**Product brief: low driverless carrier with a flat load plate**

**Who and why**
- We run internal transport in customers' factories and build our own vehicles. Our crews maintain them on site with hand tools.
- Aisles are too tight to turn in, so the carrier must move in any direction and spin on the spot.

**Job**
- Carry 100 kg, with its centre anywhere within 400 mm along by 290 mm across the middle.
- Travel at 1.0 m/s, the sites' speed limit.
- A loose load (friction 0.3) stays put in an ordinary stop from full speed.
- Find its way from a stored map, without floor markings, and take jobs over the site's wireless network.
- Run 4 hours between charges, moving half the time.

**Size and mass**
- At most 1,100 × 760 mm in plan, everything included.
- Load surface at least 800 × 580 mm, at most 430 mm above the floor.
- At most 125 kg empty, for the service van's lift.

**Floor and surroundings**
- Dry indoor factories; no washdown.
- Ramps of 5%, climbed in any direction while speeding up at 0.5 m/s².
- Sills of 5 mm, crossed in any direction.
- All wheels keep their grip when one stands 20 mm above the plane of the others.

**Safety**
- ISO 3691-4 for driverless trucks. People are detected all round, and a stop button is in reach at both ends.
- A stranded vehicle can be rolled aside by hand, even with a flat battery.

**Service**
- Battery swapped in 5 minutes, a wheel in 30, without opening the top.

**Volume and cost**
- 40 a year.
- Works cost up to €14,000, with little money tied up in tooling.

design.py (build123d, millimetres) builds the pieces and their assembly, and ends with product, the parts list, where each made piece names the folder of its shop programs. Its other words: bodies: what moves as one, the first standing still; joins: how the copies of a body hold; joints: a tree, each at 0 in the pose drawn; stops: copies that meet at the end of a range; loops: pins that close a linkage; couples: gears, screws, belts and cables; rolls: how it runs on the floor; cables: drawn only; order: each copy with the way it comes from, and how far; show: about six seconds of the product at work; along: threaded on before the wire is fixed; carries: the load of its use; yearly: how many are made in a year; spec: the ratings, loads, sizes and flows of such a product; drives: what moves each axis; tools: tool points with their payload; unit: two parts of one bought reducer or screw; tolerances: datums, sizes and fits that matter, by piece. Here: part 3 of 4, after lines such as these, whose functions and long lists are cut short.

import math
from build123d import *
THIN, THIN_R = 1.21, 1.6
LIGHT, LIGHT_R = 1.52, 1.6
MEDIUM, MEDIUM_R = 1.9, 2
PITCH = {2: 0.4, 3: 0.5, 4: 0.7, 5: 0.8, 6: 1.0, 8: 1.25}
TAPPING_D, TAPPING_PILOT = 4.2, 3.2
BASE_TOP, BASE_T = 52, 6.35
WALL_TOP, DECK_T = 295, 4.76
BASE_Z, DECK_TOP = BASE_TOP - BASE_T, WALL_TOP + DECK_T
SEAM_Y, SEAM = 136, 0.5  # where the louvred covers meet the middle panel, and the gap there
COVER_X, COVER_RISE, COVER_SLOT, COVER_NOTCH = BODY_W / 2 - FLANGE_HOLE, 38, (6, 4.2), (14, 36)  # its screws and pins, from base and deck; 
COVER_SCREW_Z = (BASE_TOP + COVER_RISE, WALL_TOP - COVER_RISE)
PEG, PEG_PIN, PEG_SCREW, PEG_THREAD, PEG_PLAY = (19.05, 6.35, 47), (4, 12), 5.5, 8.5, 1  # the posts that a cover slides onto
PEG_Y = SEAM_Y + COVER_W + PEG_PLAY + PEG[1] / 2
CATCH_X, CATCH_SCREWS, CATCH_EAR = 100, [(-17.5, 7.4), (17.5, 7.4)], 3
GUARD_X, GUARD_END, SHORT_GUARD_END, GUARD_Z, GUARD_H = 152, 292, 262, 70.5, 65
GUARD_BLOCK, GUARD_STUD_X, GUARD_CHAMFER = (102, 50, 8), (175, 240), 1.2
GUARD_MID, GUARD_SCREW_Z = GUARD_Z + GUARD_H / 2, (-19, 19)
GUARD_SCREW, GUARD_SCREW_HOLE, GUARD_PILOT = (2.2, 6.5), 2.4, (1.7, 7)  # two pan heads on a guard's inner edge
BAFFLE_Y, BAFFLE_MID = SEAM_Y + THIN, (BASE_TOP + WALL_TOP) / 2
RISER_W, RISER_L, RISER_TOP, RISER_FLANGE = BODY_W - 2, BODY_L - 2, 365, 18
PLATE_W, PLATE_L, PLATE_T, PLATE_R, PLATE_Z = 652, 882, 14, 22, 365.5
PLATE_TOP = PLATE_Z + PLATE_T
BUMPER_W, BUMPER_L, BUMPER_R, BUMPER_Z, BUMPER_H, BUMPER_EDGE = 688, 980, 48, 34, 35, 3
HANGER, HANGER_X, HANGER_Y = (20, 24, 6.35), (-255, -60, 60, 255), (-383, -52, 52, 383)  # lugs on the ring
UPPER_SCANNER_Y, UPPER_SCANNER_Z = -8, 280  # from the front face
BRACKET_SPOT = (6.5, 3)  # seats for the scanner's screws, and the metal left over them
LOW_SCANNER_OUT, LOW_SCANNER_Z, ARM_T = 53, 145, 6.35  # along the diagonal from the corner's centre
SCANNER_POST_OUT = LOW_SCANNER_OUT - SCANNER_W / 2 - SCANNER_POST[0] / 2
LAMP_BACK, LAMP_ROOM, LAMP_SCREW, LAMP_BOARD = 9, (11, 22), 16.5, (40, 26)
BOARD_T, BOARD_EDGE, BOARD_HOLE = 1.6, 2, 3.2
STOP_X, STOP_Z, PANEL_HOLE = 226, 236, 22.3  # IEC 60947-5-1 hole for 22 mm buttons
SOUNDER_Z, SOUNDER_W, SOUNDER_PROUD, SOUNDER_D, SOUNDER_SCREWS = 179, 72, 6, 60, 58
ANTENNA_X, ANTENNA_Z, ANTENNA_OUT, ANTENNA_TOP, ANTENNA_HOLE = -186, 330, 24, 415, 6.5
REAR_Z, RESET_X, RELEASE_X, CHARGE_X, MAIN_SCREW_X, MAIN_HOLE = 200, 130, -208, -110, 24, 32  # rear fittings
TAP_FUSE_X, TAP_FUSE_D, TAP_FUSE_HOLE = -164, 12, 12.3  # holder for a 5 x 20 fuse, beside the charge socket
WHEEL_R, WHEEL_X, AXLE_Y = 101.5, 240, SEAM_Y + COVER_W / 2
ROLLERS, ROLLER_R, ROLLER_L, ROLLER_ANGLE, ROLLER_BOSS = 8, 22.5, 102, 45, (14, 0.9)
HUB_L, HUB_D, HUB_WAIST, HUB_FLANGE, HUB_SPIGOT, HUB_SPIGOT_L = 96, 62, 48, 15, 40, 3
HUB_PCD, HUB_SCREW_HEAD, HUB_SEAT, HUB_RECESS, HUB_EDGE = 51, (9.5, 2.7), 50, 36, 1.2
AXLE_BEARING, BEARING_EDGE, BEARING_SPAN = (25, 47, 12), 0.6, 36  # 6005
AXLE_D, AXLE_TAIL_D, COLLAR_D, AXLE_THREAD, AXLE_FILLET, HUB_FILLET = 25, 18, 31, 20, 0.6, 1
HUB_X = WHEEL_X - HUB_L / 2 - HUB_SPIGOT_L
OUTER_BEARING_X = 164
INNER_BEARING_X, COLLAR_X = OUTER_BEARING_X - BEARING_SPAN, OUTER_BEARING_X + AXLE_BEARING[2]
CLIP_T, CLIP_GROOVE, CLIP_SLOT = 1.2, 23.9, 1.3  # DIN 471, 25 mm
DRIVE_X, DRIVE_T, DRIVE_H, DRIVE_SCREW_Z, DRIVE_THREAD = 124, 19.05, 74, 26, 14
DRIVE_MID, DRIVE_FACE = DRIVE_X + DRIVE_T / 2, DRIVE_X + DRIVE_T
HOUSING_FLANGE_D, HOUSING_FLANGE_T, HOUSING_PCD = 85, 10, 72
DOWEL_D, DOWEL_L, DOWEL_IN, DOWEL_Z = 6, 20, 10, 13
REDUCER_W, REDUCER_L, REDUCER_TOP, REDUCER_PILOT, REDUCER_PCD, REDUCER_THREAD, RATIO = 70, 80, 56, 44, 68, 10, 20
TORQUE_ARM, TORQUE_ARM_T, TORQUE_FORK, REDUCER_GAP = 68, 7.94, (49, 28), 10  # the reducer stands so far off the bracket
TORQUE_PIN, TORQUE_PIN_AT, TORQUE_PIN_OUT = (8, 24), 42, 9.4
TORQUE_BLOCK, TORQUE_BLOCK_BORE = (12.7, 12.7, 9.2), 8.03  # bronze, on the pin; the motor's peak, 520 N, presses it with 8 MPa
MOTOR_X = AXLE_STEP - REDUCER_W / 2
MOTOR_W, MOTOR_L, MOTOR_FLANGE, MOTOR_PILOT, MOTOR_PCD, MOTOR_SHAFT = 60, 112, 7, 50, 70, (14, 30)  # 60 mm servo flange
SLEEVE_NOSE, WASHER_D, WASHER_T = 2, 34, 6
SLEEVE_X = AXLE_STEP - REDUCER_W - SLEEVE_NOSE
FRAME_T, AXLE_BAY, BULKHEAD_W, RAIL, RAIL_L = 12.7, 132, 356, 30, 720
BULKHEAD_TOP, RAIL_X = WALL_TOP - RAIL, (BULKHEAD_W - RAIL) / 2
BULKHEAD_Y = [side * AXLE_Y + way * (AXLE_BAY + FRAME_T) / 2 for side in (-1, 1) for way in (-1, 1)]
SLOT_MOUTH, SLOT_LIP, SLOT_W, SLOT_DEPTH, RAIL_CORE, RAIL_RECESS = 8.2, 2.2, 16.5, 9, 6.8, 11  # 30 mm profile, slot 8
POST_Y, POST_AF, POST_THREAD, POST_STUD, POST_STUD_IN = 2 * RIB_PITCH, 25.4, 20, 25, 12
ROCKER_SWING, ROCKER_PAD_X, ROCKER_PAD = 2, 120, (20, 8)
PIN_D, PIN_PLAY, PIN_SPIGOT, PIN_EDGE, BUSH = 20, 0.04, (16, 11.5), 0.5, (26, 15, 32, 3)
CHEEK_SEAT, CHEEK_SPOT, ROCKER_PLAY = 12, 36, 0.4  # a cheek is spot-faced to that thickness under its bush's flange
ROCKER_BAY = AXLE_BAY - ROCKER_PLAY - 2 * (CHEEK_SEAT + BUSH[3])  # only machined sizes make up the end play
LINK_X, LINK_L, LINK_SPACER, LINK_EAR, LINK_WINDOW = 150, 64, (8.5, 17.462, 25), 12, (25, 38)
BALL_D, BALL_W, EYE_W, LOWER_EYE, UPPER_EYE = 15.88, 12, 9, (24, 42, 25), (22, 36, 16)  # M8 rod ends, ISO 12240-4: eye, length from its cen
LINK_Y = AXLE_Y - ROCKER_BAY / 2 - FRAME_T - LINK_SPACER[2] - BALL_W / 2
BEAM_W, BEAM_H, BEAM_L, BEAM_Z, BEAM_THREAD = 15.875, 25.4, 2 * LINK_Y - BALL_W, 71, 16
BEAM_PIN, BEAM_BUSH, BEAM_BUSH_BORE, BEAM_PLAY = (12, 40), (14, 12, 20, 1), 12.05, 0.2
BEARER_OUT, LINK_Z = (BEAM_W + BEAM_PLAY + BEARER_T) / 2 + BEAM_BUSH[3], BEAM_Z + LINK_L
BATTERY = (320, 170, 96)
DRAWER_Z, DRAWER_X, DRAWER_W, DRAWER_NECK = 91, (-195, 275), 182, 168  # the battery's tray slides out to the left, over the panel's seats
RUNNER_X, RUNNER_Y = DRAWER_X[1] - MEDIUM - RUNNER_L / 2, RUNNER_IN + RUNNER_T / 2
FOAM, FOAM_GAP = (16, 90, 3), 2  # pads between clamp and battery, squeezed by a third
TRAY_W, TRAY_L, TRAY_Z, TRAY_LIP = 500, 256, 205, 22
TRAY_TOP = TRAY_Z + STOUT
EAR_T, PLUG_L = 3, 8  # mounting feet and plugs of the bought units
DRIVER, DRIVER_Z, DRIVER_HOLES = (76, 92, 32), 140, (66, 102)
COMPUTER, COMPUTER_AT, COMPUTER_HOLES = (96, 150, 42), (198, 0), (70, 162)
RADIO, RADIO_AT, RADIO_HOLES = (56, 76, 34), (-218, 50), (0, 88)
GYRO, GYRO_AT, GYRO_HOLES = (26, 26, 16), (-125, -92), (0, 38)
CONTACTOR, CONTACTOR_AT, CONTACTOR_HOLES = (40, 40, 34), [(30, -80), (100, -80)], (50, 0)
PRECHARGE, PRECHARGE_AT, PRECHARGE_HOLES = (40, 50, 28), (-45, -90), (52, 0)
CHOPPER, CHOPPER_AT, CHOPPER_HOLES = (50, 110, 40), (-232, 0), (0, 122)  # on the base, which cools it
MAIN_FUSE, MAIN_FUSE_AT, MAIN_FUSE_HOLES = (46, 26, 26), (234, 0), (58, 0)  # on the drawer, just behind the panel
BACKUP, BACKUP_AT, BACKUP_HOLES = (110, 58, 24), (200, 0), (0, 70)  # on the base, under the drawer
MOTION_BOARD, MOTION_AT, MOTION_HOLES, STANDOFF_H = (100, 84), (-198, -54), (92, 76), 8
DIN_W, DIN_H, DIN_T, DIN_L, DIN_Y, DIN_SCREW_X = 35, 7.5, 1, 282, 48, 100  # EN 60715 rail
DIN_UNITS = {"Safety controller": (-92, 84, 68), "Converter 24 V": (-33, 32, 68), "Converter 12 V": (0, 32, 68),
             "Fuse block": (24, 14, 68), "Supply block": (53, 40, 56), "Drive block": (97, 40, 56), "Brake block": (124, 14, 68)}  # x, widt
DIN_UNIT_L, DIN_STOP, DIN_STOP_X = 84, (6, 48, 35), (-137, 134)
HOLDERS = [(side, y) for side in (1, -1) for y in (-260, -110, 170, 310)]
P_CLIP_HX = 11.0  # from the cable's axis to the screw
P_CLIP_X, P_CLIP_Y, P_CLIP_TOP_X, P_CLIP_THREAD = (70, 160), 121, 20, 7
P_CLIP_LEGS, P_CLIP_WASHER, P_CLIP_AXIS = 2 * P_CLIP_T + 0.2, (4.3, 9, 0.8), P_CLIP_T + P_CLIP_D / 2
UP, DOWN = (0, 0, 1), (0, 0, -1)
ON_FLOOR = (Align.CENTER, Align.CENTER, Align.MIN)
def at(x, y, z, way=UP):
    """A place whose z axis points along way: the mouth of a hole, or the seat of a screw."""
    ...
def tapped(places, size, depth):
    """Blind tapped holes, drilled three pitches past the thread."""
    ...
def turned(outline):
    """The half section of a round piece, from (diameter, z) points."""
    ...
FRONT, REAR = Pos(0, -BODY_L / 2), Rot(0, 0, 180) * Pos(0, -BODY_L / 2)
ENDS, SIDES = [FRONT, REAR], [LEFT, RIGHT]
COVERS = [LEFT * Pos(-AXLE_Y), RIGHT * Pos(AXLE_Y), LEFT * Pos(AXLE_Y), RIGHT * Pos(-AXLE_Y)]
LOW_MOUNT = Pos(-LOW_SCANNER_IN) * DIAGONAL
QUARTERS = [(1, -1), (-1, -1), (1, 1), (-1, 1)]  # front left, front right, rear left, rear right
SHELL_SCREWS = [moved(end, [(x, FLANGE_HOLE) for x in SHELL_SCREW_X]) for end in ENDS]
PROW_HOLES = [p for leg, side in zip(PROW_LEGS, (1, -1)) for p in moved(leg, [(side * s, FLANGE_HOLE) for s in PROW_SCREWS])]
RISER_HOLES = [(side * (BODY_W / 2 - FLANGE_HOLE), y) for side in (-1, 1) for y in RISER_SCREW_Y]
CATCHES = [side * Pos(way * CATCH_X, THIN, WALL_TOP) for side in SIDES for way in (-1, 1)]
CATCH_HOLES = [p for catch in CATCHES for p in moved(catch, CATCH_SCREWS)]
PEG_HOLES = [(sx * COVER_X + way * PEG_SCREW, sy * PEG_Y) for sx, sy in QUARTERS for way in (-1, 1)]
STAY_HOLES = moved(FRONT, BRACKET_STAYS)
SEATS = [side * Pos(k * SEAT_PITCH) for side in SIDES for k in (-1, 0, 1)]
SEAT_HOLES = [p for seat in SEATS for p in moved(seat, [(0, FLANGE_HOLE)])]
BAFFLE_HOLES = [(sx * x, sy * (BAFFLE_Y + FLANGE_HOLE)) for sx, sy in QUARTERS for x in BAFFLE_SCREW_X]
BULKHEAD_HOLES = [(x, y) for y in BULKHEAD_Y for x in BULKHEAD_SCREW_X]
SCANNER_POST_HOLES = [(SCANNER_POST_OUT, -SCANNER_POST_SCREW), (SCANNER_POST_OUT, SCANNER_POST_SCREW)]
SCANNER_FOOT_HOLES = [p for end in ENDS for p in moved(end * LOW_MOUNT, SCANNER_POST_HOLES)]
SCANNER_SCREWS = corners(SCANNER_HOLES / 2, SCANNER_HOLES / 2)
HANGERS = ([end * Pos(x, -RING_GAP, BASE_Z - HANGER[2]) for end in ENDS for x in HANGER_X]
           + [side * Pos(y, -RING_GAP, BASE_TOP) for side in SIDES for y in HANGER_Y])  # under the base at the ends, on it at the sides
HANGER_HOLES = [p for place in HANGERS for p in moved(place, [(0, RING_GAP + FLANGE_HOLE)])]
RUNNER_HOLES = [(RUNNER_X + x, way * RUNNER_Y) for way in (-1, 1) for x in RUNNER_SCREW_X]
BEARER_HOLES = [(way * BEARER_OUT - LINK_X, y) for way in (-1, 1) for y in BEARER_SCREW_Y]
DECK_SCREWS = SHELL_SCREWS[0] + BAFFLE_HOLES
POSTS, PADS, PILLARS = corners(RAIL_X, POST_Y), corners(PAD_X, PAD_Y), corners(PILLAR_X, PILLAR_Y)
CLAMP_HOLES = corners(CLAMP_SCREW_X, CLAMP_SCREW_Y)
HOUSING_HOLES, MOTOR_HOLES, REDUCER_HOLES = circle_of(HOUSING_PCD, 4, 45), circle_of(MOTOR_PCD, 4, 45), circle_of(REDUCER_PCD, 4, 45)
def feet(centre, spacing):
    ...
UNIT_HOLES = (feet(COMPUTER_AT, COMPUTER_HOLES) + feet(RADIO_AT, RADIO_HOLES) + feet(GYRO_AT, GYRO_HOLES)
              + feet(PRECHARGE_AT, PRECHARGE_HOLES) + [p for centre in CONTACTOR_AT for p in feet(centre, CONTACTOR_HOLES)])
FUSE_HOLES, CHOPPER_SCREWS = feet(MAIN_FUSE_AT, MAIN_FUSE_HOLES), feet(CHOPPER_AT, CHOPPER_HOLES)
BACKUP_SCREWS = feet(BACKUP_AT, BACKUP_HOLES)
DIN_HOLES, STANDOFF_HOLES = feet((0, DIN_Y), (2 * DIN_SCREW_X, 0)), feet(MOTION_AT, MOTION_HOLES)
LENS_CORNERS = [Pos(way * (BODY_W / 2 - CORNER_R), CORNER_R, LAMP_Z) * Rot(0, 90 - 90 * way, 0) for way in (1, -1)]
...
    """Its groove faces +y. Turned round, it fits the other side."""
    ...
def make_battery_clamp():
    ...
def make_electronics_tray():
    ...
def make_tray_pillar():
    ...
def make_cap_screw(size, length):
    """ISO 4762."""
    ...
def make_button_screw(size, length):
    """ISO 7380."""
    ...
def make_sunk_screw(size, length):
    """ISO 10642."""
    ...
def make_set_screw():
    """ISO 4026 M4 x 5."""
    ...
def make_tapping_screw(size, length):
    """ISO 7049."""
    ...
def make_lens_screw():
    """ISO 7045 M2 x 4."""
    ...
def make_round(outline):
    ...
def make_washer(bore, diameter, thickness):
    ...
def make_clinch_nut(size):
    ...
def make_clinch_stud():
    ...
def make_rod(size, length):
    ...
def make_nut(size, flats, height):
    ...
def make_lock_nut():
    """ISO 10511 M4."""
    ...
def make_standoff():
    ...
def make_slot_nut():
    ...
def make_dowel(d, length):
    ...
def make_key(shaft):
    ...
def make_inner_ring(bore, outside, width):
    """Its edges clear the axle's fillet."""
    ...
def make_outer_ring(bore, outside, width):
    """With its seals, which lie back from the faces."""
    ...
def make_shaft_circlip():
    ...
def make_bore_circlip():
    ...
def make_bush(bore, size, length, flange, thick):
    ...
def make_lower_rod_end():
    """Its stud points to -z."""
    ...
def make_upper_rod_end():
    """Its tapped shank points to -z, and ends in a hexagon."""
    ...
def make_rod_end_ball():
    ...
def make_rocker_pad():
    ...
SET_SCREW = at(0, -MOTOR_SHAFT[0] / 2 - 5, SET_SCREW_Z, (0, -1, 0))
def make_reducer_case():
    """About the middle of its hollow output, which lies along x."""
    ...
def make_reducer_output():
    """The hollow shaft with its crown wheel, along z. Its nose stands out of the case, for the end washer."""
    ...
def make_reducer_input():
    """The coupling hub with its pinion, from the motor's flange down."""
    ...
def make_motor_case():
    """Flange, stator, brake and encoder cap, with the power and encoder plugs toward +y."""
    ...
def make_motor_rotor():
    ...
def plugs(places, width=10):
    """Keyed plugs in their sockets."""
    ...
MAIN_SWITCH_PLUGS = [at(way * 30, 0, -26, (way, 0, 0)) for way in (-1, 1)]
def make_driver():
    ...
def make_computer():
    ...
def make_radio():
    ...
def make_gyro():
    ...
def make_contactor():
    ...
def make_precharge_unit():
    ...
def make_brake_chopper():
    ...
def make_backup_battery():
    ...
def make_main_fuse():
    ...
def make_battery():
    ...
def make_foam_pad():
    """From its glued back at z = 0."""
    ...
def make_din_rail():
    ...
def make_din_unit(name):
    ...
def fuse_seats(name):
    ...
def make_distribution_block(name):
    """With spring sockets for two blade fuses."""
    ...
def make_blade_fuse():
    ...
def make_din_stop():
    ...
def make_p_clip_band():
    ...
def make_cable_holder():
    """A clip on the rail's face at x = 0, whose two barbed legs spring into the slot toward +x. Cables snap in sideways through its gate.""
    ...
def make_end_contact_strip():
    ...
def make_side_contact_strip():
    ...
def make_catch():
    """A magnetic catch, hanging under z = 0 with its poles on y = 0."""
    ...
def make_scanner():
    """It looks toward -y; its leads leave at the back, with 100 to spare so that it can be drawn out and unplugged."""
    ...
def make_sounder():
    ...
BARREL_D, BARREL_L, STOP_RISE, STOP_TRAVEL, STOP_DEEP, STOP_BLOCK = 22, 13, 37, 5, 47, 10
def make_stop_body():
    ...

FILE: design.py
def make_stop_head():
    with BuildPart() as head:
        with Locations((0, 0, STOP_RISE)):
            Cylinder(20, 11, align=(Align.CENTER, Align.CENTER, Align.MAX))
        fillet(head.edges().group_by(Axis.Z)[-1], 7)
        fillet(head.edges().group_by(Axis.Z)[0], 1.5)
        revolve(turned([(0, 10), (18, 10), (18, 17), (25, 17), (25, STOP_RISE - 5), (0, STOP_RISE - 5)]), Axis.Z)
        groove(19, 22, STOP_RISE - 0.7, 1)
    return head.part


def make_stop_contacts():
    """Three opening contacts: two channels for the safety controller, and one in the brake release's feed."""
    with BuildPart() as contacts:
        with Locations((0, 0, -BARREL_L - 3)):
            Box(29.5, 29.5, 6)
        with Locations((0, 0, -STOP_DEEP)):
            with GridLocations(STOP_BLOCK, 0, 3, 1):
                Box(STOP_BLOCK - 0.3, 38, STOP_DEEP - BARREL_L - 6, align=ON_FLOOR)
    return contacts.part


def make_panel_nut():
    with BuildPart() as nut:
        with BuildSketch():
            Circle(14.5)
            with PolarLocations(14.5, 12):
                Circle(1.4, mode=Mode.SUBTRACT)
            Circle(BARREL_D / 2, mode=Mode.SUBTRACT)
        extrude(amount=6)
    return nut.part


FITTING_DEEP = 34


def panel_fitting(front):
    """A 22 mm barrel with its plug behind. front: (diameter, z) from the panel outward."""
    return make_round([(0, -FITTING_DEEP), (16, -FITTING_DEEP), (16, 10 - FITTING_DEEP), (BARREL_D, 10 - FITTING_DEEP), (BARREL_D, 0), *front, (0, front[-1][1])])


def make_push_button():
    return panel_fitting([(28, 0), (28, 3), (24, 5), (18, 5), (18, 4)])


def make_release_button():
    """It works only while it is held, and lies 8 deep in a guard ring."""
    return panel_fitting([(34, 0), (34, 14), (30, 14), (30, 3), (20, 3), (20, 6)])


TAP_FUSE_THREAD, TAP_FUSE_DEEP, TAP_FUSE_BODY, TAP_FUSE_OUTLET = 11, 34, 10, 24


def make_tap_fuse():
    """A panel holder whose cap unscrews from outside. One terminal is at its end and one at its side."""
    return make_round([(0, -TAP_FUSE_DEEP), (TAP_FUSE_BODY, -TAP_FUSE_DEEP), (TAP_FUSE_BODY, -TAP_FUSE_THREAD), (TAP_FUSE_D, -TAP_FUSE_THREAD), (TAP_FUSE_D, 0),
                       (15, 0), (15, 2), (12, 2), (11, 10), (0, 10)])


def make_charge_socket():
    return panel_fitting([(30, 0), (30, 3), (24, 3), (24, 14), (19, 14), (19, 2)])


def make_main_switch():
    with BuildPart() as switch:
        with BuildSketch(Plane.XY.offset(-THIN)):
            RectangleRounded(60, 60, 8)
        extrude(amount=-38)
        with Locations((0, 0, -THIN)):
            Cylinder(MAIN_HOLE / 2 - 0.5, 8, align=ON_FLOOR)
            Box(8, MAIN_HOLE - 3, 22, align=ON_FLOOR)
        tapped([at(way * MAIN_SCREW_X, 0, -THIN) for way in (-1, 1)], 4, 8)
        plugs(MAIN_SWITCH_PLUGS, 14)
    return switch.part


SMA_D, SMA_L = 6.35, 10


def make_antenna():
    """An elbow whip on an SMA bulkhead jack that points to -y."""
    with BuildPart() as antenna:
        revolve(turned([(0, -6), (10, -6), (10, 22), (8, 26), (7, ANTENNA_TOP - ANTENNA_Z - 1.5), (4, ANTENNA_TOP - ANTENNA_Z), (0, ANTENNA_TOP - ANTENNA_Z)]), Axis.Z)
        with Locations(at(0, 0, 0, (0, -1, 0))):
            Cylinder(4.6, ANTENNA_OUT, align=ON_FLOOR)
            Cylinder(SMA_D / 2, ANTENNA_OUT + SMA_L, align=ON_FLOOR)
    return antenna.part


# ---------------------------------------------------------------- places


def on_plan(points, z, way=UP):
    return [at(x, y, z, way) for x, y in points]


def heading(place, way=UP):
    """A direction of a placed piece, in the robot's frame."""
    return [round(v, 6) for v in (place * Pos(way)).position - place.position]


FLIP, OUTWARD = Rot(180, 0, 0), Rot(90, 0, 0)  # OUTWARD turns z out of a wall
AXLES = [Pos(0, sy * AXLE_Y, WHEEL_R) * Rot(0, 0, 90 - 90 * sx) for sx, sy in QUARTERS]
SHAFTS = [axle * Rot(0, 90, 0) for axle in AXLES]  # z outward along the axle, x down
WHEELS = [shaft * Pos(0, 0, WHEEL_X) for shaft in SHAFTS]
HANDS = [-sx * sy for sx, sy in QUARTERS]  # the rollers on the floor form a diamond
ROLLER_PLACES = [wheel * Rot(0, 0, k * 360 / ROLLERS) * roller_place(hand) for wheel, hand in zip(WHEELS, HANDS) for k in range(ROLLERS)]
WHEEL_FACES = [wheel * end * Pos(0, 0, HUB_L / 2) for wheel in WHEELS for end in (Pos(), FLIP)]
MOTORS = [Pos(sx * MOTOR_X, sy * AXLE_Y, WHEEL_R + REDUCER_TOP) * Rot(0, 0, 90 + 90 * sy) for sx, sy in QUARTERS]
AXLE_ENDS = [shaft * end for shaft in SHAFTS for end in (Pos(0, 0, HUB_X + HUB_SEAT), Pos(0, 0, SLEEVE_X) * FLIP)]  # on the hub, on the reducer
AXLE_BEARINGS = [shaft * Pos(0, 0, x) for shaft in SHAFTS for x in (OUTER_BEARING_X, INNER_BEARING_X)]
BRACKETS = [shaft * Pos(0, 0, DRIVE_X) * Rot(0, 0, 90) for shaft in SHAFTS]
BULKHEADS = [Pos(0, y + FRAME_T / 2, WHEEL_R) * OUTWARD for y in BULKHEAD_Y]
PIVOTS = [at(0, sy * AXLE_Y, WHEEL_R, (0, 1, 0)) for sy in (-1, 1)]
PIN_ENDS = [pivot * end * Pos(0, 0, AXLE_BAY / 2 + FRAME_T) for pivot in PIVOTS for end in (FLIP, Pos())]
CHEEKS = [Plane((0, sy * AXLE_Y + way * ROCKER_BAY / 2, WHEEL_R), x_dir=(-way, 0, 0), z_dir=(0, way, 0)).location for sy in (-1, 1) for way in (-1, 1)]
BEAM, BEARERS = Pos(-LINK_X, 0, BEAM_Z), [Pos(way * BEARER_OUT - LINK_X, 0, BASE_TOP) * Rot(0, 0, 90 + 90 * way) for way in (-1, 1)]
LOWER_EYES, UPPER_EYES = [[Pos(-LINK_X, sy * LINK_Y, z) for sy in (-1, 1)] for z in (BEAM_Z, LINK_Z)]
DRIVERS = [Plane((sx * MOTOR_X, sy * (BULKHEAD_Y[2] - FRAME_T / 2), DRIVER_Z), x_dir=(sy, 0, 0), z_dir=(0, -sy, 0)).location for sx, sy in QUARTERS]
BAFFLES = [Pos(0, sy * BAFFLE_Y, BAFFLE_MID) * Rot(90 - 90 * sy, 90 - 90 * sx, 0) for sx, sy in QUARTERS]
PEGS = [Plane((sx * COVER_X, sy * PEG_Y, z), x_dir=(-sy * way, 0, 0), z_dir=(0, 0, way)).location for z, way in ((BASE_TOP, 1), (WALL_TOP, -1)) for sx, sy in QUARTERS]
ARCHES = [Pos(sx * BULKHEAD_W / 2, sy * AXLE_Y) * Rot(0, 0, -90 * sx) for sx, sy in QUARTERS]
TORQUE_ARMS = [place * Pos(0, 0, -REDUCER_GAP) for place in BRACKETS]
P_CLIPS = ([Pos(x, P_CLIP_Y, BASE_TOP) * Rot(0, 0, -90) for x in P_CLIP_X]
           + [Pos(way * P_CLIP_TOP_X, y, BULKHEAD_TOP) * Rot(0, 0, 90 - 90 * way) for y in BULKHEAD_Y[2:] for way in (1, -1)])
LENSES = [end * corner for end in ENDS for corner in LENS_CORNERS]
LAMP_BOARDS = [lens * Rot(0, 0, -45) * Plane((LAMP_BACK - BOARD_T, 0, 0), x_dir=(0, 1, 0), z_dir=(1, 0, 0)).location for lens in LENSES]
SCANNERS = [FRONT * Pos(0, UPPER_SCANNER_Y, UPPER_SCANNER_Z),
            *[end * LOW_MOUNT * Plane((LOW_SCANNER_OUT, 0, LOW_SCANNER_Z), x_dir=(0, -1, 0), z_dir=DOWN).location for end in ENDS]]
STOPS = [end * Pos(STOP_X, 0, STOP_Z) * OUTWARD for end in ENDS]
SOUNDER = FRONT * Pos(0, 0, SOUNDER_Z) * OUTWARD
RESET, RELEASE, CHARGE, TAP_FUSE, MAIN_SWITCH = [REAR * Pos(x, 0, REAR_Z) * OUTWARD for x in (RESET_X, RELEASE_X, CHARGE_X, TAP_FUSE_X, 0)]
GUARD_STUDS = [end * Pos(way * x, 0, GUARD_MID) * Rot(-90, 0, 0) for end in ENDS for way in (1, -1) for x in GUARD_STUD_X]
BATTERY_PLACE, ON_TRAY = Pos(0, 0, DRAWER_Z + MEDIUM), Pos(0, 0, TRAY_TOP)
CLAMPS = [BATTERY_PLACE * Rot(0, 0, turn) for turn in (0, 180)]
FOAM_PLACES = [Pos(BATTERY[0] / 2 - 14, 0, BATTERY[2] + FOAM_GAP) * FLIP, Pos(BATTERY[0] / 2 + FOAM_GAP, 0, BATTERY[2] / 2) * Rot(0, -90, 0)]  # under the lip, on the web
DIN_PLACES = {name: ON_TRAY * Pos(x, DIN_Y) for name, (x, _, _) in DIN_UNITS.items()}
BLADE_FUSES = [DIN_PLACES[name] * seat for name in ("Supply block", "Drive block") for seat in fuse_seats(name)]
MOTION_PLACE = ON_TRAY * Pos(*MOTION_AT, STANDOFF_H)
ANTENNA = Pos(ANTENNA_X, RISER_L / 2 + ANTENNA_OUT, ANTENNA_Z)
SHEET_TOP = PLATE_TOP + MEDIUM

if __name__ == "__main__":
    # Pieces with more than one copy
    inner_bulkhead, end_bulkhead, rail, post = make_inner_bulkhead(), make_end_bulkhead(), make_rail(), make_load_post()
    bracket, cheek, rocker_pin, torque_block = make_drive_bracket(), make_rocker_cheek(), make_rocker_pin(), make_torque_block()
    housing, axle, spacer, end_washer, hub = make_bearing_housing(), make_axle(), make_bearing_spacer(), make_axle_washer(), make_hub()
    right_plate, left_plate = make_wheel_plate_right_hand(), make_wheel_plate_left_hand()
    tread, spindle, arch, torque_arm = make_roller_tread(), make_roller_spindle(), make_wheel_arch(), make_torque_arm()

    bearer, beam_bush, link_spacer = make_beam_bearer(), make_bush(BEAM_BUSH_BORE, *BEAM_BUSH), make_link_spacer()
    upper_rod_end, lower_rod_end, ball, link_nut = make_upper_rod_end(), make_lower_rod_end(), make_rod_end_ball(), make_nut(8, 13, 4)
    cover, panel, seat, baffle = make_louvred_cover(), make_middle_panel(), make_panel_seat(), make_baffle()
    corner_guard, scanner_guard, guard_block = make_corner_guard(), make_scanner_guard(), make_guard_block()
    corner_a, corner_b, bumper_side, hanger = make_bumper_corner_a(), make_bumper_corner_b(), make_bumper_side(), make_bumper_hanger()
    ring, ring_side, end_strip, side_strip = make_bumper_ring(), make_bumper_ring_side(), make_end_contact_strip(), make_side_contact_strip()
    scanner_post, scanner_arm, lens, lamp_board = make_scanner_post(), make_scanner_arm(), make_lamp_lens(), make_lamp_board()
    clamp, pillar, peg, runner = make_battery_clamp(), make_tray_pillar(), make_cover_post(), make_battery_runner()
    reducer_case, reducer_output, reducer_input = make_reducer_case(), make_reducer_output(), make_reducer_input()
    motor_case, rotor, driver, contactor = make_motor_case(), make_motor_rotor(), make_driver(), make_contactor()
    scanner, catch, blade_fuse, lens_screw = make_scanner(), make_catch(), make_blade_fuse(), make_lens_screw()
    stop_body, stop_head, stop_contacts, panel_nut = make_stop_body(), make_stop_head(), make_stop_contacts(), make_panel_nut()
    axle_inner, axle_outer = make_inner_ring(*AXLE_BEARING), make_outer_ring(*AXLE_BEARING)
    shaft_clip, bore_clip, dowel, bush = make_shaft_circlip(), make_bore_circlip(), make_dowel(DOWEL_D, DOWEL_L), make_bush(PIN_D, *BUSH)
    rocker_pad, p_clip, holder = make_rocker_pad(), make_p_clip_band(), make_cable_holder()
    torque_pin, slot_nut, standoff = make_dowel(*TORQUE_PIN), make_slot_nut(), make_standoff()
    clinch_nut, clamp_nut, nut, tapping, set_screw = make_clinch_nut(4), make_clinch_nut(5), make_lock_nut(), make_tapping_screw(TAPPING_D, 16), make_set_screw()
    stud, post_stud, cover_pin, stay = make_clinch_stud(), make_rod(8, POST_STUD), make_dowel(*PEG_PIN), make_washer(4.3, 8, WALL_TOP - UPPER_SCANNER_Z)
    clip_washer, tail_key, hub_key = make_washer(*P_CLIP_WASHER), make_key(AXLE_TAIL_D), make_key(AXLE_D)
    foam, din_stop, guard_screw = make_foam_pad(), make_din_stop(), make_tapping_screw(*GUARD_SCREW)
    cap = {size: make_cap_screw(*size) for size in ((3, 12), (4, 16), (5, 16), (6, 20), (6, 25), (6, 35), (8, 20), (8, 25), (8, 50))}
    dome = {size: make_button_screw(*size) for size in ((3, 6), (3, 8), (4, 6), (4, 8), (4, 10), (5, 8), (6, 12))}
    sunk = {size: make_sunk_screw(*size) for size in ((3, 12), (4, 10), (4, 25), (5, 16), (6, 25), (8, 30))}

    assembly = Compound(children=[
        Pos(0, 0, BASE_Z) * make_base_plate(),  # Base plate-1
        *[place * end_bulkhead for place in BULKHEADS[::3]],  # End bulkhead
        *[place * inner_bulkhead for place in BULKHEADS[1:3]],  # Inner bulkhead
        *[place * cap[6, 20] for place in on_plan(BULKHEAD_HOLES, BASE_Z, DOWN)],  # Bulkhead screw
        *[Pos(way * RAIL_X, 0, BULKHEAD_TOP + RAIL / 2) * rail for way in (-1, 1)],  # Rail
        *[at(way * RAIL_X, y, WALL_TOP - SLOT_DEPTH) * cap[6, 35] for way in (-1, 1) for y in BULKHEAD_Y],  # Rail screw
        *[Pos(x, y, WALL_TOP - SLOT_LIP) * slot_nut for x, y in POSTS],  # Slot nut
        Pos(0, 0, WALL_TOP) * make_deck(),  # Deck-1
        Pos(0, 0, DECK_TOP) * make_deck_cover(),  # Deck cover-1
        *[Pos(x, y, DECK_TOP) * post for x, y in POSTS],  # Load post
        *[Pos(x, y, DECK_TOP + POST_STUD_IN) * post_stud for x, y in POSTS],  # Post stud
        Pos(0, 0, PLATE_Z) * make_load_plate(),  # Load plate-1
        *[place * sunk[8, 30] for place in on_plan(POSTS, PLATE_TOP)],  # Plate screw
        Pos(0, 0, PLATE_TOP) * make_top_sheet(),  # Top sheet-1
        *[place * sunk[3, 12] for place in on_plan(PADS, SHEET_TOP)],  # Sheet screw

        *[place * bracket for place in BRACKETS],  # Drive bracket
        *[at(sx * DRIVE_MID, sy * AXLE_Y + way * (ROCKER_BAY / 2 - DOWEL_IN), WHEEL_R + z, (0, way, 0)) * dowel
          for sx, sy in QUARTERS for way in (-1, 1) for z in (-DOWEL_Z, DOWEL_Z)],  # Dowel
        *[place * cheek for place in CHEEKS],  # Rocker cheek
        *[place * Pos(x, y, FRAME_T) * sunk[6, 25] for place in CHEEKS for x, y in DRIVE_HOLES],  # Cheek screw
        *[place * Pos(0, 0, CHEEK_SEAT) * bush for place in CHEEKS],  # Rocker bush
        *[place * rocker_pin for place in PIVOTS],  # Rocker pin
        *[end * Pos(0, 0, WASHER_T) * cap[8, 20] for end in PIN_ENDS],  # Pin screw
        *[at(way * ROCKER_PAD_X, sy * (AXLE_Y + ROCKER_BAY / 2 + 4), BASE_TOP, DOWN) * rocker_pad for sy in (-1, 1) for way in (1, -1)],  # Rocker pad
        BEAM * make_balance_beam(),  # Balance beam-1
        BEAM * at(-BEAM_PIN[1] / 2, 0, 0, (1, 0, 0)) * make_dowel(*BEAM_PIN),  # Beam pin-1
        *[place * bearer for place in BEARERS],  # Beam bearer
        *[place * BEARER_BORE * beam_bush for place in BEARERS],  # Beam bush
        *[place * cap[6, 20] for place in on_plan(BEARER_HOLES, BASE_Z, DOWN)],  # Bearer screw
        *[place * FLIP * lower_rod_end for place in LOWER_EYES],  # Lower rod end
        *[place * ball for place in LOWER_EYES],  # Lower rod end ball
        *[BEAM * place * Pos(0, 0, BALL_W) * cap[8, 25] for place in BEAM_TAPS],  # Lower link screw
        *[place * at(0, 0, -UPPER_EYE[1], DOWN) * link_nut for place in UPPER_EYES],  # Link nut
        *[place * upper_rod_end for place in UPPER_EYES],  # Upper rod end
        *[place * ball for place in UPPER_EYES],  # Upper rod end ball
        *[at(-LINK_X, sy * (LINK_Y + BALL_W / 2), LINK_Z, (0, sy, 0)) * link_spacer for sy in (-1, 1)],  # Link spacer
        *[at(-LINK_X, sy * (LINK_Y - BALL_W / 2), LINK_Z, (0, -sy, 0)) * cap[8, 50] for sy in (-1, 1)],  # Upper link screw

        *[shaft * housing for shaft in SHAFTS],  # Bearing housing
        *[shaft * Pos(x, y, DRIVE_FACE + HOUSING_FLANGE_T) * cap[6, 25] for shaft in SHAFTS for x, y in HOUSING_HOLES],  # Housing screw
        *[shaft * axle for shaft in SHAFTS],  # Axle
        *[place * axle_inner for place in AXLE_BEARINGS],  # Axle bearing inner ring
        *[place * axle_outer for place in AXLE_BEARINGS],  # Axle bearing outer ring
        *[shaft * Pos(0, 0, OUTER_BEARING_X - SPACER_L) * spacer for shaft in SHAFTS],  # Bearing spacer
        *[shaft * Pos(0, 0, INNER_BEARING_X - CLIP_T) * shaft_clip for shaft in SHAFTS],  # Axle circlip
        *[shaft * Pos(0, 0, COLLAR_X) * bore_clip for shaft in SHAFTS],  # Bore circlip
        *[shaft * KEY_SEATS[AXLE_TAIL_D].location * tail_key for shaft in SHAFTS],  # Key
        *[shaft * KEY_SEATS[AXLE_D].location * hub_key for shaft in SHAFTS],  # Hub key
        *[place * Pos(MOTOR_X) * reducer_case for place in AXLES],  # Reducer case
        *[place * torque_arm for place in TORQUE_ARMS],  # Torque arm
        *[place * Pos(x, y, TORQUE_ARM_T) * sunk[5, 16] for place in TORQUE_ARMS for x, y in REDUCER_HOLES],  # Torque arm screw
        *[place * Pos(TORQUE_PIN_AT, 0, -TORQUE_PIN_OUT) * torque_pin for place in BRACKETS],  # Torque pin
        *[place * Pos(TORQUE_PIN_AT, 0, -(REDUCER_GAP + TORQUE_BLOCK[2]) / 2) * torque_block for place in BRACKETS],  # Torque block
        *[shaft * Pos(0, 0, MOTOR_X) * reducer_output for shaft in SHAFTS],  # Reducer output
        *[place * reducer_input for place in MOTORS],  # Reducer input
        *[place * SET_SCREW * set_screw for place in MOTORS],  # Coupling screw
        *[place * motor_case for place in MOTORS],  # Motor case
        *[place * rotor for place in MOTORS],  # Motor rotor
        *[place * Pos(x, y, MOTOR_FLANGE) * cap[5, 16] for place in MOTORS for x, y in MOTOR_HOLES],  # Motor screw
        *[place * driver for place in DRIVERS],  # Servo driver
        *[place * Pos(x, y, EAR_T) * dome[4, 10] for place in DRIVERS for x, y in feet((0, 0), DRIVER_HOLES)],  # Driver screw

        *[wheel * hub for wheel in WHEELS],  # Hub
        *[face * right_plate for k, face in enumerate(WHEEL_FACES) if HANDS[k // 2] > 0],  # Wheel plate right hand
        *[face * left_plate for k, face in enumerate(WHEEL_FACES) if HANDS[k // 2] < 0],  # Wheel plate left hand
        *[end * end_washer for end in AXLE_ENDS + PIN_ENDS],  # Axle washer
        *[end * Pos(0, 0, WASHER_T) * cap[8, 20] for end in AXLE_ENDS],  # Axle screw
        *[place * tread for place in ROLLER_PLACES],  # Roller tread
        *[place * spindle for place in ROLLER_PLACES],  # Roller spindle
        *[place * arch for place in ARCHES],  # Wheel arch
        *[place * at(x, THIN, z, (0, 1, 0)) * dome[4, 8] for place in ARCHES for x, z in ARCH_HOLES],  # Arch screw

        FRONT * make_front_shell(),  # Front shell-1
        REAR * make_rear_shell(),  # Rear shell-1
        *[place * clinch_nut for holes in SHELL_SCREWS for place in on_plan(holes, BASE_TOP + THIN) + on_plan(holes, WALL_TOP - THIN, DOWN)],  # Shell nut
        *[place * dome[4, 10] for holes in SHELL_SCREWS for place in on_plan(holes, BASE_Z, DOWN)],  # Shell screw
        *[place * cover for place in COVERS],  # Louvred cover
        *[at(sx * COVER_X, sy * SEAM_Y, z, (0, -sy, 0)) * dome[4, 8] for sx, sy in QUARTERS for z in COVER_SCREW_Z],  # Cover screw
        *[place * peg for place in PEGS],  # Cover post
        *[place * PEG_BORE * Pos(0, 0, -PEG[1]) * cover_pin for place in PEGS],  # Cover pin
        *[place * cap[3, 12] for place in on_plan(PEG_HOLES, BASE_Z, DOWN)],  # Lower post screw
        *[place * sunk[3, 12] for place in on_plan(PEG_HOLES, DECK_TOP)],  # Upper post screw
        *[place * sunk[4, 10] for place in on_plan(DECK_SCREWS, DECK_TOP)],  # Deck screw
        *[place * baffle for place in BAFFLES],  # Baffle
        *[place * clinch_nut for place in on_plan(BAFFLE_HOLES, BASE_TOP + LIGHT)],  # Baffle foot nut
        *[place * clinch_nut for place in on_plan(BAFFLE_HOLES, WALL_TOP - LIGHT, DOWN)],  # Baffle head nut
        *[at(sx * COVER_X, sy * (BAFFLE_Y + LIGHT), z, (0, sy, 0)) * clinch_nut for sx, sy in QUARTERS for z in COVER_SCREW_Z],  # Cover nut
        *[place * dome[4, 10] for place in on_plan(BAFFLE_HOLES, BASE_Z, DOWN)],  # Baffle screw
        *[side * panel for side in SIDES],  # Middle panel
        *[place * seat for place in SEATS],  # Panel seat
        *[place * tapping for place in on_plan(SEAT_HOLES, BASE_Z, DOWN)],  # Seat screw
        *[place * catch for place in CATCHES],  # Magnetic catch
        *[place * dome[3, 6] for place in on_plan(CATCH_HOLES, WALL_TOP - CATCH_EAR, DOWN)],  # Catch screw
        Pos(0, 0, DECK_TOP + THIN) * make_riser_prow(),  # Riser prow-1
        *[place * dome[4, 8] for place in on_plan(PROW_HOLES, DECK_TOP + 2 * THIN)],  # Prow screw
        Pos(0, 0, DECK_TOP) * make_riser_back(),  # Riser back-1
        *[place * dome[4, 10] for place in on_plan(SHELL_SCREWS[1], DECK_TOP + THIN)],  # Riser screw
        *[place * dome[4, 6] for place in on_plan(RISER_HOLES, DECK_TOP + THIN)],  # Riser side screw
        *[end * scanner_guard for end in ENDS],  # Scanner guard
        *[end * corner_guard for end in ENDS],  # Corner guard
        *[end * Pos(way * (GUARD_X + THIN), 0, GUARD_MID) * OUTWARD * Rot(0, 0, 90 - 90 * way) * guard_block for end in ENDS for way in (1, -1)],  # Guard block
        *[end * place * guard_screw for end in ENDS for way in (1, -1) for place in guard_screws(way)],  # Guard screw
        *[place * Pos(0, 0, -GUARD_BLOCK[2] - THIN) * stud for place in GUARD_STUDS],  # Guard stud
        *[place * Pos(0, 0, THIN) * nut for place in GUARD_STUDS],  # Guard nut

        *[end * ring for end in ENDS],  # Bumper ring
        *[side * ring_side for side in SIDES],  # Bumper ring side
        *[end * end_strip for end in ENDS],  # End contact strip
        *[side * side_strip for side in SIDES],  # Side contact strip
        *[Pos(0, 0, BUMPER_Z) * Rot(0, 0, turn) * corner_a for turn in (0, 180)],  # Bumper corner A
        *[Pos(0, 0, BUMPER_Z) * Rot(0, 0, turn) * corner_b for turn in (0, 180)],  # Bumper corner B
        *[Pos(0, 0, BUMPER_Z) * Rot(0, 0, turn) * bumper_side for turn in (0, 180)],  # Bumper side
        *[place * hanger for place in HANGERS],  # Bumper hanger
        *[place * dome[6, 12] for place in on_plan(HANGER_HOLES[:8], BASE_Z - HANGER[2], DOWN) + on_plan(HANGER_HOLES[8:], BASE_TOP + HANGER[2])],  # Hanger screw

        *[place * scanner for place in SCANNERS],  # Laser scanner
        FRONT * Pos(0, 0, UPPER_SCANNER_Z) * make_scanner_bracket(),  # Scanner bracket-1
        *[FRONT * at(x, y, UPPER_SCANNER_Z - BRACKET_SPOT[1], DOWN) * dome[3, 8] for x, y in BRACKET_HOLES],  # Upper scanner screw
        *[FRONT * Pos(0, THIN, UPPER_SCANNER_Z) * place * dome[4, 8] for place in BRACKET_TAPS],  # Scanner bracket screw
        *[Pos(x, y, UPPER_SCANNER_Z) * stay for x, y in STAY_HOLES],  # Scanner stay
        *[place * sunk[4, 25] for place in on_plan(STAY_HOLES, DECK_TOP)],  # Stay screw
        *[end * LOW_MOUNT * Pos(SCANNER_POST_OUT, 0, BASE_TOP) * scanner_post for end in ENDS],  # Scanner post
        *[end * LOW_MOUNT * Pos(0, 0, LOW_SCANNER_Z) * scanner_arm for end in ENDS],  # Scanner arm
        *[end * LOW_MOUNT * Pos(x, y, LOW_SCANNER_Z + ARM_T) * sunk[3, 12] for end in ENDS for x, y in ARM_HOLES + SCANNER_POST_HOLES],  # Arm screw
        *[place * cap[4, 16] for place in on_plan(SCANNER_FOOT_HOLES, BASE_Z, DOWN)],  # Scanner post screw
        *[place * lens for place in LENSES],  # Lamp lens
        *[place * seat * lens_screw for place in LENSES for seat in LENS_SCREWS],  # Lens screw
        *[place * lamp_board for place in LAMP_BOARDS],  # Lamp board
        *[place * at(way * LAMP_SCREW, 0, 0, DOWN) * dome[3, 8] for place in LAMP_BOARDS for way in (-1, 1)],  # Lamp screw
        *[place * stop_body for place in STOPS],  # Stop button body
        *[place * stop_head for place in STOPS],  # Stop button head
        *[place * stop_contacts for place in STOPS],  # Stop button contacts
        *[place * Pos(0, 0, -THIN) * FLIP * panel_nut for place in (*STOPS, RESET, RELEASE, CHARGE)],  # Panel nut
        SOUNDER * make_sounder(),  # Sounder-1
        *[SOUNDER * place * dome[3, 6] for place in on_plan(feet((0, 0), (SOUNDER_SCREWS, SOUNDER_SCREWS)), -THIN, DOWN)],  # Sounder screw
        RESET * make_push_button(),  # Reset button-1
        RELEASE * make_release_button(),  # Brake release button-1
        CHARGE * make_charge_socket(),  # Charge socket-1
        TAP_FUSE * make_tap_fuse(),  # Brake tap fuse-1
        TAP_FUSE * Pos(0, 0, -THIN) * FLIP * make_nut(TAP_FUSE_D, 15, 3),  # Fuse holder nut-1
        MAIN_SWITCH * make_main_switch(),  # Main switch-1
        *[MAIN_SWITCH * Pos(way * MAIN_SCREW_X) * dome[4, 8] for way in (-1, 1)],  # Main switch screw
        ANTENNA * make_antenna(),  # Antenna-1
        at(ANTENNA_X, RISER_L / 2 - THIN, ANTENNA_Z, (0, -1, 0)) * make_nut(SMA_D, 8, 2),  # Antenna nut-1

        *[Pos(RUNNER_X, way * RUNNER_Y, BASE_TOP) * Rot(0, 0, 90 + 90 * way) * runner for way in (-1, 1)],  # Battery runner
        *[place * cap[5, 16] for place in on_plan(RUNNER_HOLES, BASE_Z, DOWN)],  # Runner screw
        Pos(0, 0, DRAWER_Z) * make_battery_tray(),  # Battery tray-1
        *[Pos(0, 0, DRAWER_Z) * place * dome[4, 10] for place in DRAWER_LOCKS],  # Drawer screw
        *[place * clamp_nut for place in on_plan(CLAMP_HOLES, DRAWER_Z, DOWN)],  # Clamp nut
        *[place * clinch_nut for place in on_plan(FUSE_HOLES, DRAWER_Z, DOWN)],  # Fuse nut
        BATTERY_PLACE * make_battery(),  # Battery-1
        *[place * clamp for place in CLAMPS],  # Battery clamp
        *[place * face * foam for place in CLAMPS for face in FOAM_PLACES],  # Battery pad
        *[BATTERY_PLACE * place * dome[5, 8] for place in on_plan(CLAMP_HOLES, LIGHT)],  # Clamp screw
        BATTERY_PLACE * Pos(*MAIN_FUSE_AT) * make_main_fuse(),  # Main fuse-1
        *[BATTERY_PLACE * place * dome[4, 8] for place in on_plan(FUSE_HOLES, EAR_T)],  # Fuse screw
        Pos(*CHOPPER_AT, BASE_TOP) * make_brake_chopper(),  # Brake chopper-1
        *[place * dome[4, 8] for place in on_plan(CHOPPER_SCREWS, BASE_TOP + EAR_T)],  # Chopper screw
        Pos(*BACKUP_AT, BASE_TOP) * make_backup_battery(),  # Backup battery-1
        *[place * dome[4, 8] for place in on_plan(BACKUP_SCREWS, BASE_TOP + EAR_T)],  # Backup screw
        *[place * p_clip for place in P_CLIPS],  # Cable clamp
        *[place * Pos(P_CLIP_HX, 0, P_CLIP_LEGS) * clip_washer for place in P_CLIPS],  # Cable clamp washer
        *[place * Pos(P_CLIP_HX, 0, P_CLIP_LEGS + P_CLIP_WASHER[2]) * dome[4, 8] for place in P_CLIPS],  # Cable clamp screw
        *[Pos(side * (RAIL_X - RAIL / 2), y, WALL_TOP - RAIL / 2) * Rot(0, 0, 90 - 90 * side) * holder for side, y in HOLDERS],  # Cable holder
        *[Pos(x, y, BASE_TOP) * pillar for x, y in PILLARS],  # Tray pillar
        *[place * cap[5, 16] for place in on_plan(PILLARS, BASE_Z, DOWN) + on_plan(PILLARS, TRAY_TOP)],  # Pillar screw
        Pos(0, 0, TRAY_Z) * make_electronics_tray(),  # Electronics tray-1
        ON_TRAY * Pos(*COMPUTER_AT) * make_computer(),  # Computer-1
        ON_TRAY * Pos(*RADIO_AT) * make_radio(),  # Radio-1
        ON_TRAY * Pos(*GYRO_AT) * make_gyro(),  # Gyro-1
        *[ON_TRAY * Pos(*centre) * contactor for centre in CONTACTOR_AT],  # Contactor
        ON_TRAY * Pos(*PRECHARGE_AT) * make_precharge_unit(),  # Precharge unit-1
        *[place * clinch_nut for place in on_plan(UNIT_HOLES + DIN_HOLES, TRAY_Z, DOWN)],  # Tray nut
        *[place * dome[4, 10] for place in on_plan(UNIT_HOLES, TRAY_TOP + EAR_T)],  # Unit screw
        *[place * dome[4, 8] for place in on_plan(DIN_HOLES, TRAY_TOP + DIN_T)],  # DIN rail screw

        *[ON_TRAY * Pos(x, DIN_Y) * din_stop for x in DIN_STOP_X],  # DIN end stop
        ON_TRAY * Pos(0, DIN_Y) * make_din_rail(),  # DIN rail-1
        DIN_PLACES["Safety controller"] * make_din_unit("Safety controller"),  # Safety controller-1
        DIN_PLACES["Converter 24 V"] * make_din_unit("Converter 24 V"),  # Converter 24 V-1
        DIN_PLACES["Converter 12 V"] * make_din_unit("Converter 12 V"),  # Converter 12 V-1
        DIN_PLACES["Fuse block"] * make_din_unit("Fuse block"),  # Fuse block-1
        DIN_PLACES["Supply block"] * make_distribution_block("Supply block"),  # Supply block-1
        DIN_PLACES["Drive block"] * make_distribution_block("Drive block"),  # Drive block-1
        DIN_PLACES["Brake block"] * make_din_unit("Brake block"),  # Brake block-1
        *[place * blade_fuse for place in BLADE_FUSES[::2]],  # Blade fuse 5 A
        *[place * blade_fuse for place in BLADE_FUSES[1::2]],  # Blade fuse 15 A
        *[place * standoff for place in on_plan(STANDOFF_HOLES, TRAY_TOP)],  # Board standoff
        MOTION_PLACE * make_motion_board(),  # Motion board-1
        *[place * dome[3, 6] for place in on_plan(STANDOFF_HOLES, TRAY_TOP + STANDOFF_H + BOARD_T)],  # Board screw
    ])


# ---------------------------------------------------------------- product


def some(name, count, first=0):
    """Names of count copies, after the first ones."""
    return [f"{name}-{k}" for k in range(first + 1, first + count + 1)]


def share(k, **counts):
    """The copies that belong to the k-th wheel, roller or corner, by how many each has."""
    return [copy for name, count in counts.items() for copy in some(name.replace("_", " "), count, k * count)]


def put(copies, way=None, travel=40):
    copies = [copies] if isinstance(copies, str) else copies
    return {"put": copies, "from": list(way), "travel": travel} if way else {"put": copies}


def group(name, *steps):
    return {"group": name, "steps": list(steps)}


def against(way):
    return [-v for v in way]


def made(material, finish, *names):
    return {name: {"folder": name.lower().replace(" ", "_"), "material": material, "finish": finish} for name in names}


def bought(what, *names, **more):
    return {name: {"bought": what, **more} for name in names}


def thread(place, size, start, depth, male=False, pitch=None):
    return {"male": male, "d": size, "pitch": pitch or PITCH[size], "from": list((place * Pos(0, 0, start)).position), "to": list((place * Pos(0, 0, start - depth)).position)}


BLACK, GLOSS, BRIGHT, DARK = "#17181b paint", "#101113 paint", "aluminium", "#1b1b1d anodised aluminium"
PLATE_ALLOY, SHEET_ALLOY = "aluminium 6061-T6", "aluminium 5052-H32"
MOTOR = "brushless servo motor 24 V 200 W, 60 mm flange, 0.64 N m at 3000 rpm, with 24 V spring brake of 0.3 N m at most and 1000 line sin/cos safety encoder"
REDUCER = "right-angle hypoid reducer 20:1, 18 mm hollow output, 25 N m, for a 60 mm servo flange"
STOP = "mushroom stop button for a 22 mm hole, three positive-opening NC contacts, 24 V 2 A, turn to release"
WHEEL_SET = "mecanum wheel 203 x 111, 150 kg, eight polyurethane rollers on sealed ball bearings, 25 mm keyed hub, sold as a set of two left and two right"
STRIP = "safety contact strip 19 x 4.8, 24 V, self-adhesive, with 8.2 kOhm end resistor and plug"
MALE_ROD_END, FEMALE_ROD_END = "rod end M8, male, right-hand, bore 8, 10 kN", "female rod end M8, right-hand, bore 8, 10 kN"
BARREL = [thread(Pos(), BARREL_D, -0.5, BARREL_L - 0.5, True, 1.5)]

pieces = {
    **made(PLATE_ALLOY, BRIGHT, "End bulkhead", "Inner bulkhead", "Drive bracket", "Rocker cheek", "Bearing housing",
           "Deck", "Load post", "Load plate", "Tray pillar", "Cover post", "Beam bearer", "Battery runner"),
    **made(PLATE_ALLOY, DARK, "Base plate", "Scanner bracket", "Scanner post", "Scanner arm"),
    **made("aluminium 6063-T6", BRIGHT, "Rail"),
    **made(SHEET_ALLOY, GLOSS, "Top sheet", "Deck cover"),
    **made(SHEET_ALLOY, BLACK, "Baffle", "Wheel arch"),
    **made(SHEET_ALLOY, BRIGHT, "Electronics tray"),
    **made("steel DC01", BLACK, "Front shell", "Rear shell", "Louvred cover", "Middle panel", "Riser prow", "Riser back", "Corner guard", "Scanner guard"),
    **made("steel DC01", "zinc steel", "Battery tray", "Battery clamp"),
    **made("mild steel S235", BLACK, "Bumper ring", "Bumper ring side", "Bumper hanger"),
    **made("mild steel S235", "zinc steel", "Torque arm", "Balance beam"),
    **made("steel C45", "blackened steel", "Axle", "Axle washer", "Rocker pin", "Bearing spacer", "Link spacer"),
    **made("phosphor bronze", "bronze", "Torque block"),
    **made("foam", BLACK, "Bumper corner A", "Bumper corner B", "Bumper side"),
    **made("acetal (POM)", "black plastic", "Guard block"),
    **made("PA12", "black plastic", "Panel seat"),
    **made("acrylic", "#ff9a1a plastic", "Lamp lens"),
    **made("FR4", "green", "Lamp board", "Motion board"),
    **bought(WHEEL_SET, "Hub", material="aluminium", finish="aluminium", grams=400),
    **bought(WHEEL_SET, "Wheel plate right hand", "Wheel plate left hand", material="steel", finish="zinc steel", grams=740),
    **bought(WHEEL_SET, "Roller spindle", material="steel", finish="blackened steel", grams=68),
    **bought(WHEEL_SET, "Roller tread", material="TPU", finish="dark grey plastic", grams=200),
    **bought(MOTOR, "Motor case", material="aluminium", finish="black paint", grams=1150),
    **bought(MOTOR, "Motor rotor", material="steel", finish="steel", grams=300),
    **bought(REDUCER, "Reducer case", material="aluminium", finish="aluminium", grams=1100,
             threads=[thread(at(REDUCER_W / 2, y, z, (1, 0, 0)), 5, 0, REDUCER_THREAD) for y, z in REDUCER_HOLES] + [thread(Pos(x, y), 5, REDUCER_TOP, 11) for x, y in MOTOR_HOLES]),
    **bought(REDUCER, "Reducer output", material="steel", finish="steel", grams=355),
    **bought(REDUCER, "Reducer input", material="steel", finish="steel", grams=80, threads=[thread(SET_SCREW, 4, 0, 5)]),
    **bought("servo driver 24 V, 15 A, 30 A peak, CANopen, with logic supply input, stop ramp, safe torque off, encoder output, brake output and passive brake release terminals",
             "Servo driver", material="aluminium", finish="black paint", grams=280),
    **bought("LiFePO4 battery 25.6 V 30 Ah, 100 A peak, takes 40 A back, with protection board, thermistor, gauge on RS-485 and a one-way charge port with its 25 A fuse",
             "Battery", material="ABS", finish="blue plastic", grams=7500),
    **bought("fanless embedded computer 12 V 20 W, with Ethernet, RS-485 and a 3.3 V serial port", "Computer", material="aluminium", finish="dark grey paint", grams=750),
    **bought("wireless LAN client with four-port switch, 12 V 5 W", "Radio", material="steel", finish="light grey paint", grams=220),
    **bought("yaw gyro unit 5 V 0.2 W, serial", "Gyro", material="aluminium", finish="orange plastic", grams=25),
    **bought("main fuse 60 A 58 V in a covered holder", "Main fuse", material="PA6", finish="black plastic", grams=60),
    **bought("DC contactor 80 A, coil 24 V 4 W, with mirror contact", "Contactor", material="PBT", finish="light grey plastic", grams=200),
    **bought("precharge unit 24 V 1 W: force-guided relay, 10 Ohm 25 W resistor and fuse", "Precharge unit", material="aluminium", finish="black paint", grams=110),
    **bought("brake chopper 30 V with its resistor, 50 W, 900 W peak, and a thermal cut-out contact that opens at 120 C", "Brake chopper", material="aluminium", finish="black paint", grams=350),
    **bought("safety controller 24 V 8 W, two channels, with timed outputs, speed monitor for four encoders, four contact strip inputs and a force-guided NC relay contact 2 A, DIN rail clip",
             "Safety controller", material="PC", finish="yellow plastic", grams=450),
    **bought("DC-DC converter 18-36 V to 24 V 60 W, DIN rail clip", "Converter 24 V", material="PC", finish="dark grey plastic", grams=210),
    **bought("DC-DC converter 18-36 V to 12 V 60 W, DIN rail clip", "Converter 12 V", material="PC", finish="dark grey plastic", grams=210),
    **bought("electronic fuse block, three 5 A channels that reset with the main switch, DIN rail clip", "Fuse block", material="PA6", finish="grey plastic", grams=60),
    **bought("two-pole distribution block 100 A with two branches fused by blade fuses, DIN rail clip", "Supply block", material="PA6", finish="grey plastic", grams=120),
    **bought("two-pole distribution block 100 A with four resetting 20 A electronic fuses and two branches fused by blade fuses, DIN rail clip",
             "Drive block", material="PA6", finish="grey plastic", grams=140),
    **bought("blade fuse 5 A 58 V, ISO 8820-3", "Blade fuse 5 A", material="PA6", finish="#d9a066 plastic", grams=1.4),
    **bought("blade fuse 15 A 58 V, ISO 8820-3", "Blade fuse 15 A", material="PA6", finish="blue plastic", grams=1.4),
    **bought("panel fuse holder M12 x 1 with a 2 A fuse 5 x 20", "Brake tap fuse", material="PA6", finish="black plastic", grams=7,
             threads=[thread(Pos(), TAP_FUSE_D, -0.5, TAP_FUSE_THREAD - 0.5, True, 1)]),
    **bought("panel nut M12 x 1", "Fuse holder nut", material="PA6", finish="black plastic", grams=0.3, threads=[thread(Pos(), TAP_FUSE_D, 3, 3, pitch=1)]),
    **bought("diode terminal block, three fused 2 A inputs, DIN rail clip", "Brake block", material="PA6", finish="grey plastic", grams=50),
    **bought("lithium primary battery pack 24 V 1 Ah, at least 22 V at 1.2 A, with 2 A fuse, in a case with screw feet", "Backup battery", material="ABS", finish="black plastic", grams=200),
    **bought(f"DIN rail EN 60715 35 x 7.5, {DIN_L} long", "DIN rail", material="steel", finish="zinc steel", grams=95),
    **bought("snap-on end stop for a DIN rail, 6 wide", "DIN end stop", material="PA6", finish="grey plastic", grams=5),
    **bought("self-adhesive EPDM foam pad 90 x 16 x 3", "Battery pad", material="EPDM foam", finish="black", grams=0.7),
    **bought("laser scanner 270 degrees, 10 m, 24 V 3.6 W, Ethernet, field select inputs and field outputs", "Laser scanner", material="PC", finish="black plastic", grams=130,
             threads=[thread(at(x, y, 0, DOWN), 3, 0, 7) for x, y in SCANNER_SCREWS]),
    **bought("panel sounder 72 x 72, 24 V 3 W", "Sounder", material="ABS", finish="#26282c plastic", grams=120,
             threads=[thread(at(x, y, 0, DOWN), 3, 0, SOUNDER_PROUD - 0.7) for x, y in feet((0, 0), (SOUNDER_SCREWS, SOUNDER_SCREWS))]),
    **bought(STOP, "Stop button body", material="PA6", finish="black plastic", grams=14, threads=BARREL),
    **bought(STOP, "Stop button head", material="PA6", finish="#d81f45 plastic", grams=14),
    **bought(STOP, "Stop button contacts", material="PA6", finish="grey plastic", grams=39),
    **bought("panel nut M22 x 1.5", "Panel nut", material="PA6", finish="grey plastic", grams=4, threads=[thread(Pos(), BARREL_D, 6, 6, pitch=1.5)]),
    **bought("push button 22 mm, momentary, 24 V 2 A, 1 NO", "Reset button", material="PA6", finish="blue plastic", grams=25, threads=BARREL),
    **bought("push button 22 mm with guard ring, momentary (hold to run), 24 V 2 A, 1 NO + 1 NC", "Brake release button", material="PA6", finish="black plastic", grams=30, threads=BARREL),
    **bought("keyed charge socket 22 mm, two poles 30 V 25 A and two pilot contacts", "Charge socket", material="PA6", finish="black plastic", grams=30, threads=BARREL),
    **bought("battery isolator switch 48 V 100 A", "Main switch", material="PA6", finish="red plastic", grams=170,
             threads=[thread(Pos(way * MAIN_SCREW_X), 4, -THIN, 8) for way in (-1, 1)]),
    **bought("2.4 and 5 GHz elbow antenna on an SMA bulkhead jack", "Antenna", material="TPE", finish="black plastic", grams=15,
             threads=[thread(at(0, 0, 0, (0, -1, 0)), SMA_D, ANTENNA_OUT + SMA_L, SMA_L, True, 0.706)]),
    **bought("SMA jack nut 1/4-36", "Antenna nut", material="brass", finish="brass", grams=0.5, threads=[thread(Pos(), SMA_D, 2, 2, pitch=0.706)]),
    **bought(f"{STRIP}, 650 long", "End contact strip", material="PVC", finish="black plastic", grams=85),
    **bought(f"{STRIP}, 790 long", "Side contact strip", material="PVC", finish="black plastic", grams=100),
    # Its poles hold the steel panel itself, with about 20 N through the paint; they float in the housing
    **bought("door magnet 40 N with steel poles in a plastic case, 46 x 14, screws 35 apart", "Magnetic catch", material="ferrite magnet", finish="black plastic", grams=14),
    **bought("BEARING 6005", "Axle bearing inner ring", "Axle bearing outer ring"),
    **bought("flanged sintered bush 20 x 26 x 15, flange 32 x 3", "Rocker bush", material="sintered bronze", finish="bronze", grams=27),
    **bought("flanged plain bush 12 x 14 x 12, flange 20, plastic, bore E10", "Beam bush", material="acetal (POM)", finish="dark grey plastic", grams=1),
    **bought(MALE_ROD_END, "Lower rod end", material="steel", finish="zinc steel", grams=21.7, threads=[thread(Pos(), 8, LOWER_EYE[2] - LOWER_EYE[1], LOWER_EYE[2], True)]),
    **bought(MALE_ROD_END, "Lower rod end ball", material="steel", finish="chrome", grams=10.3),
    **bought(FEMALE_ROD_END, "Upper rod end", material="steel", finish="zinc steel", grams=32.7, threads=[thread(FLIP, 8, *UPPER_EYE[1:])]),
    **bought(FEMALE_ROD_END, "Upper rod end ball", material="steel", finish="chrome", grams=10.3),
    **bought("shaft circlip DIN 471 25 x 1.2, groove 23.9 x 1.3", "Axle circlip", material="spring steel", finish="blackened spring steel", grams=1.9, flexible=True),
    **bought("bore circlip DIN 472 47 x 1.75, groove 49.5 x 1.85", "Bore circlip", material="spring steel", finish="blackened spring steel", grams=6.5, flexible=True),
    **bought("parallel key DIN6885 A 6 x 6 x 32, steel C45", "Key", material="steel C45", finish="bright steel", grams=8.7),
    **bought("parallel key DIN6885 A 8 x 7 x 32, steel C45", "Hub key", material="steel C45", finish="bright steel", grams=13.3),
    **bought("aluminium round spacer M4 x 15, plain, outside 8", "Scanner stay", material="aluminium", finish="aluminium", grams=1.45),
    **bought("nylon P-clip 6 mm, 10 wide, M4, black", "Cable clamp", material="PA6", finish="black plastic", grams=0.65, flexible=True),
    **bought("open snap-in cable clip for slot 8", "Cable holder", material="PA6", finish="black plastic", grams=1),
    **bought("slot nut M8 for slot 8", "Slot nut", material="steel", finish="zinc steel", grams=10, threads=[thread(Pos(), 8, 0, 6)]),
    **bought("brass board pillar M3, 8 high, with a 6 mm stud", "Board standoff", material="brass", finish="brass", grams=1.8,
             threads=[thread(Pos(), 3, -0.75, 5.25, True), thread(Pos(), 3, STANDOFF_H, 6)]),
    **bought("FOOT 20x8", "Rocker pad"),
    **bought("ISO2338 6x20", "Dowel"),
    **bought("ISO2338 8x24", "Torque pin"),
    **bought("ISO2338 12x40", "Beam pin"),
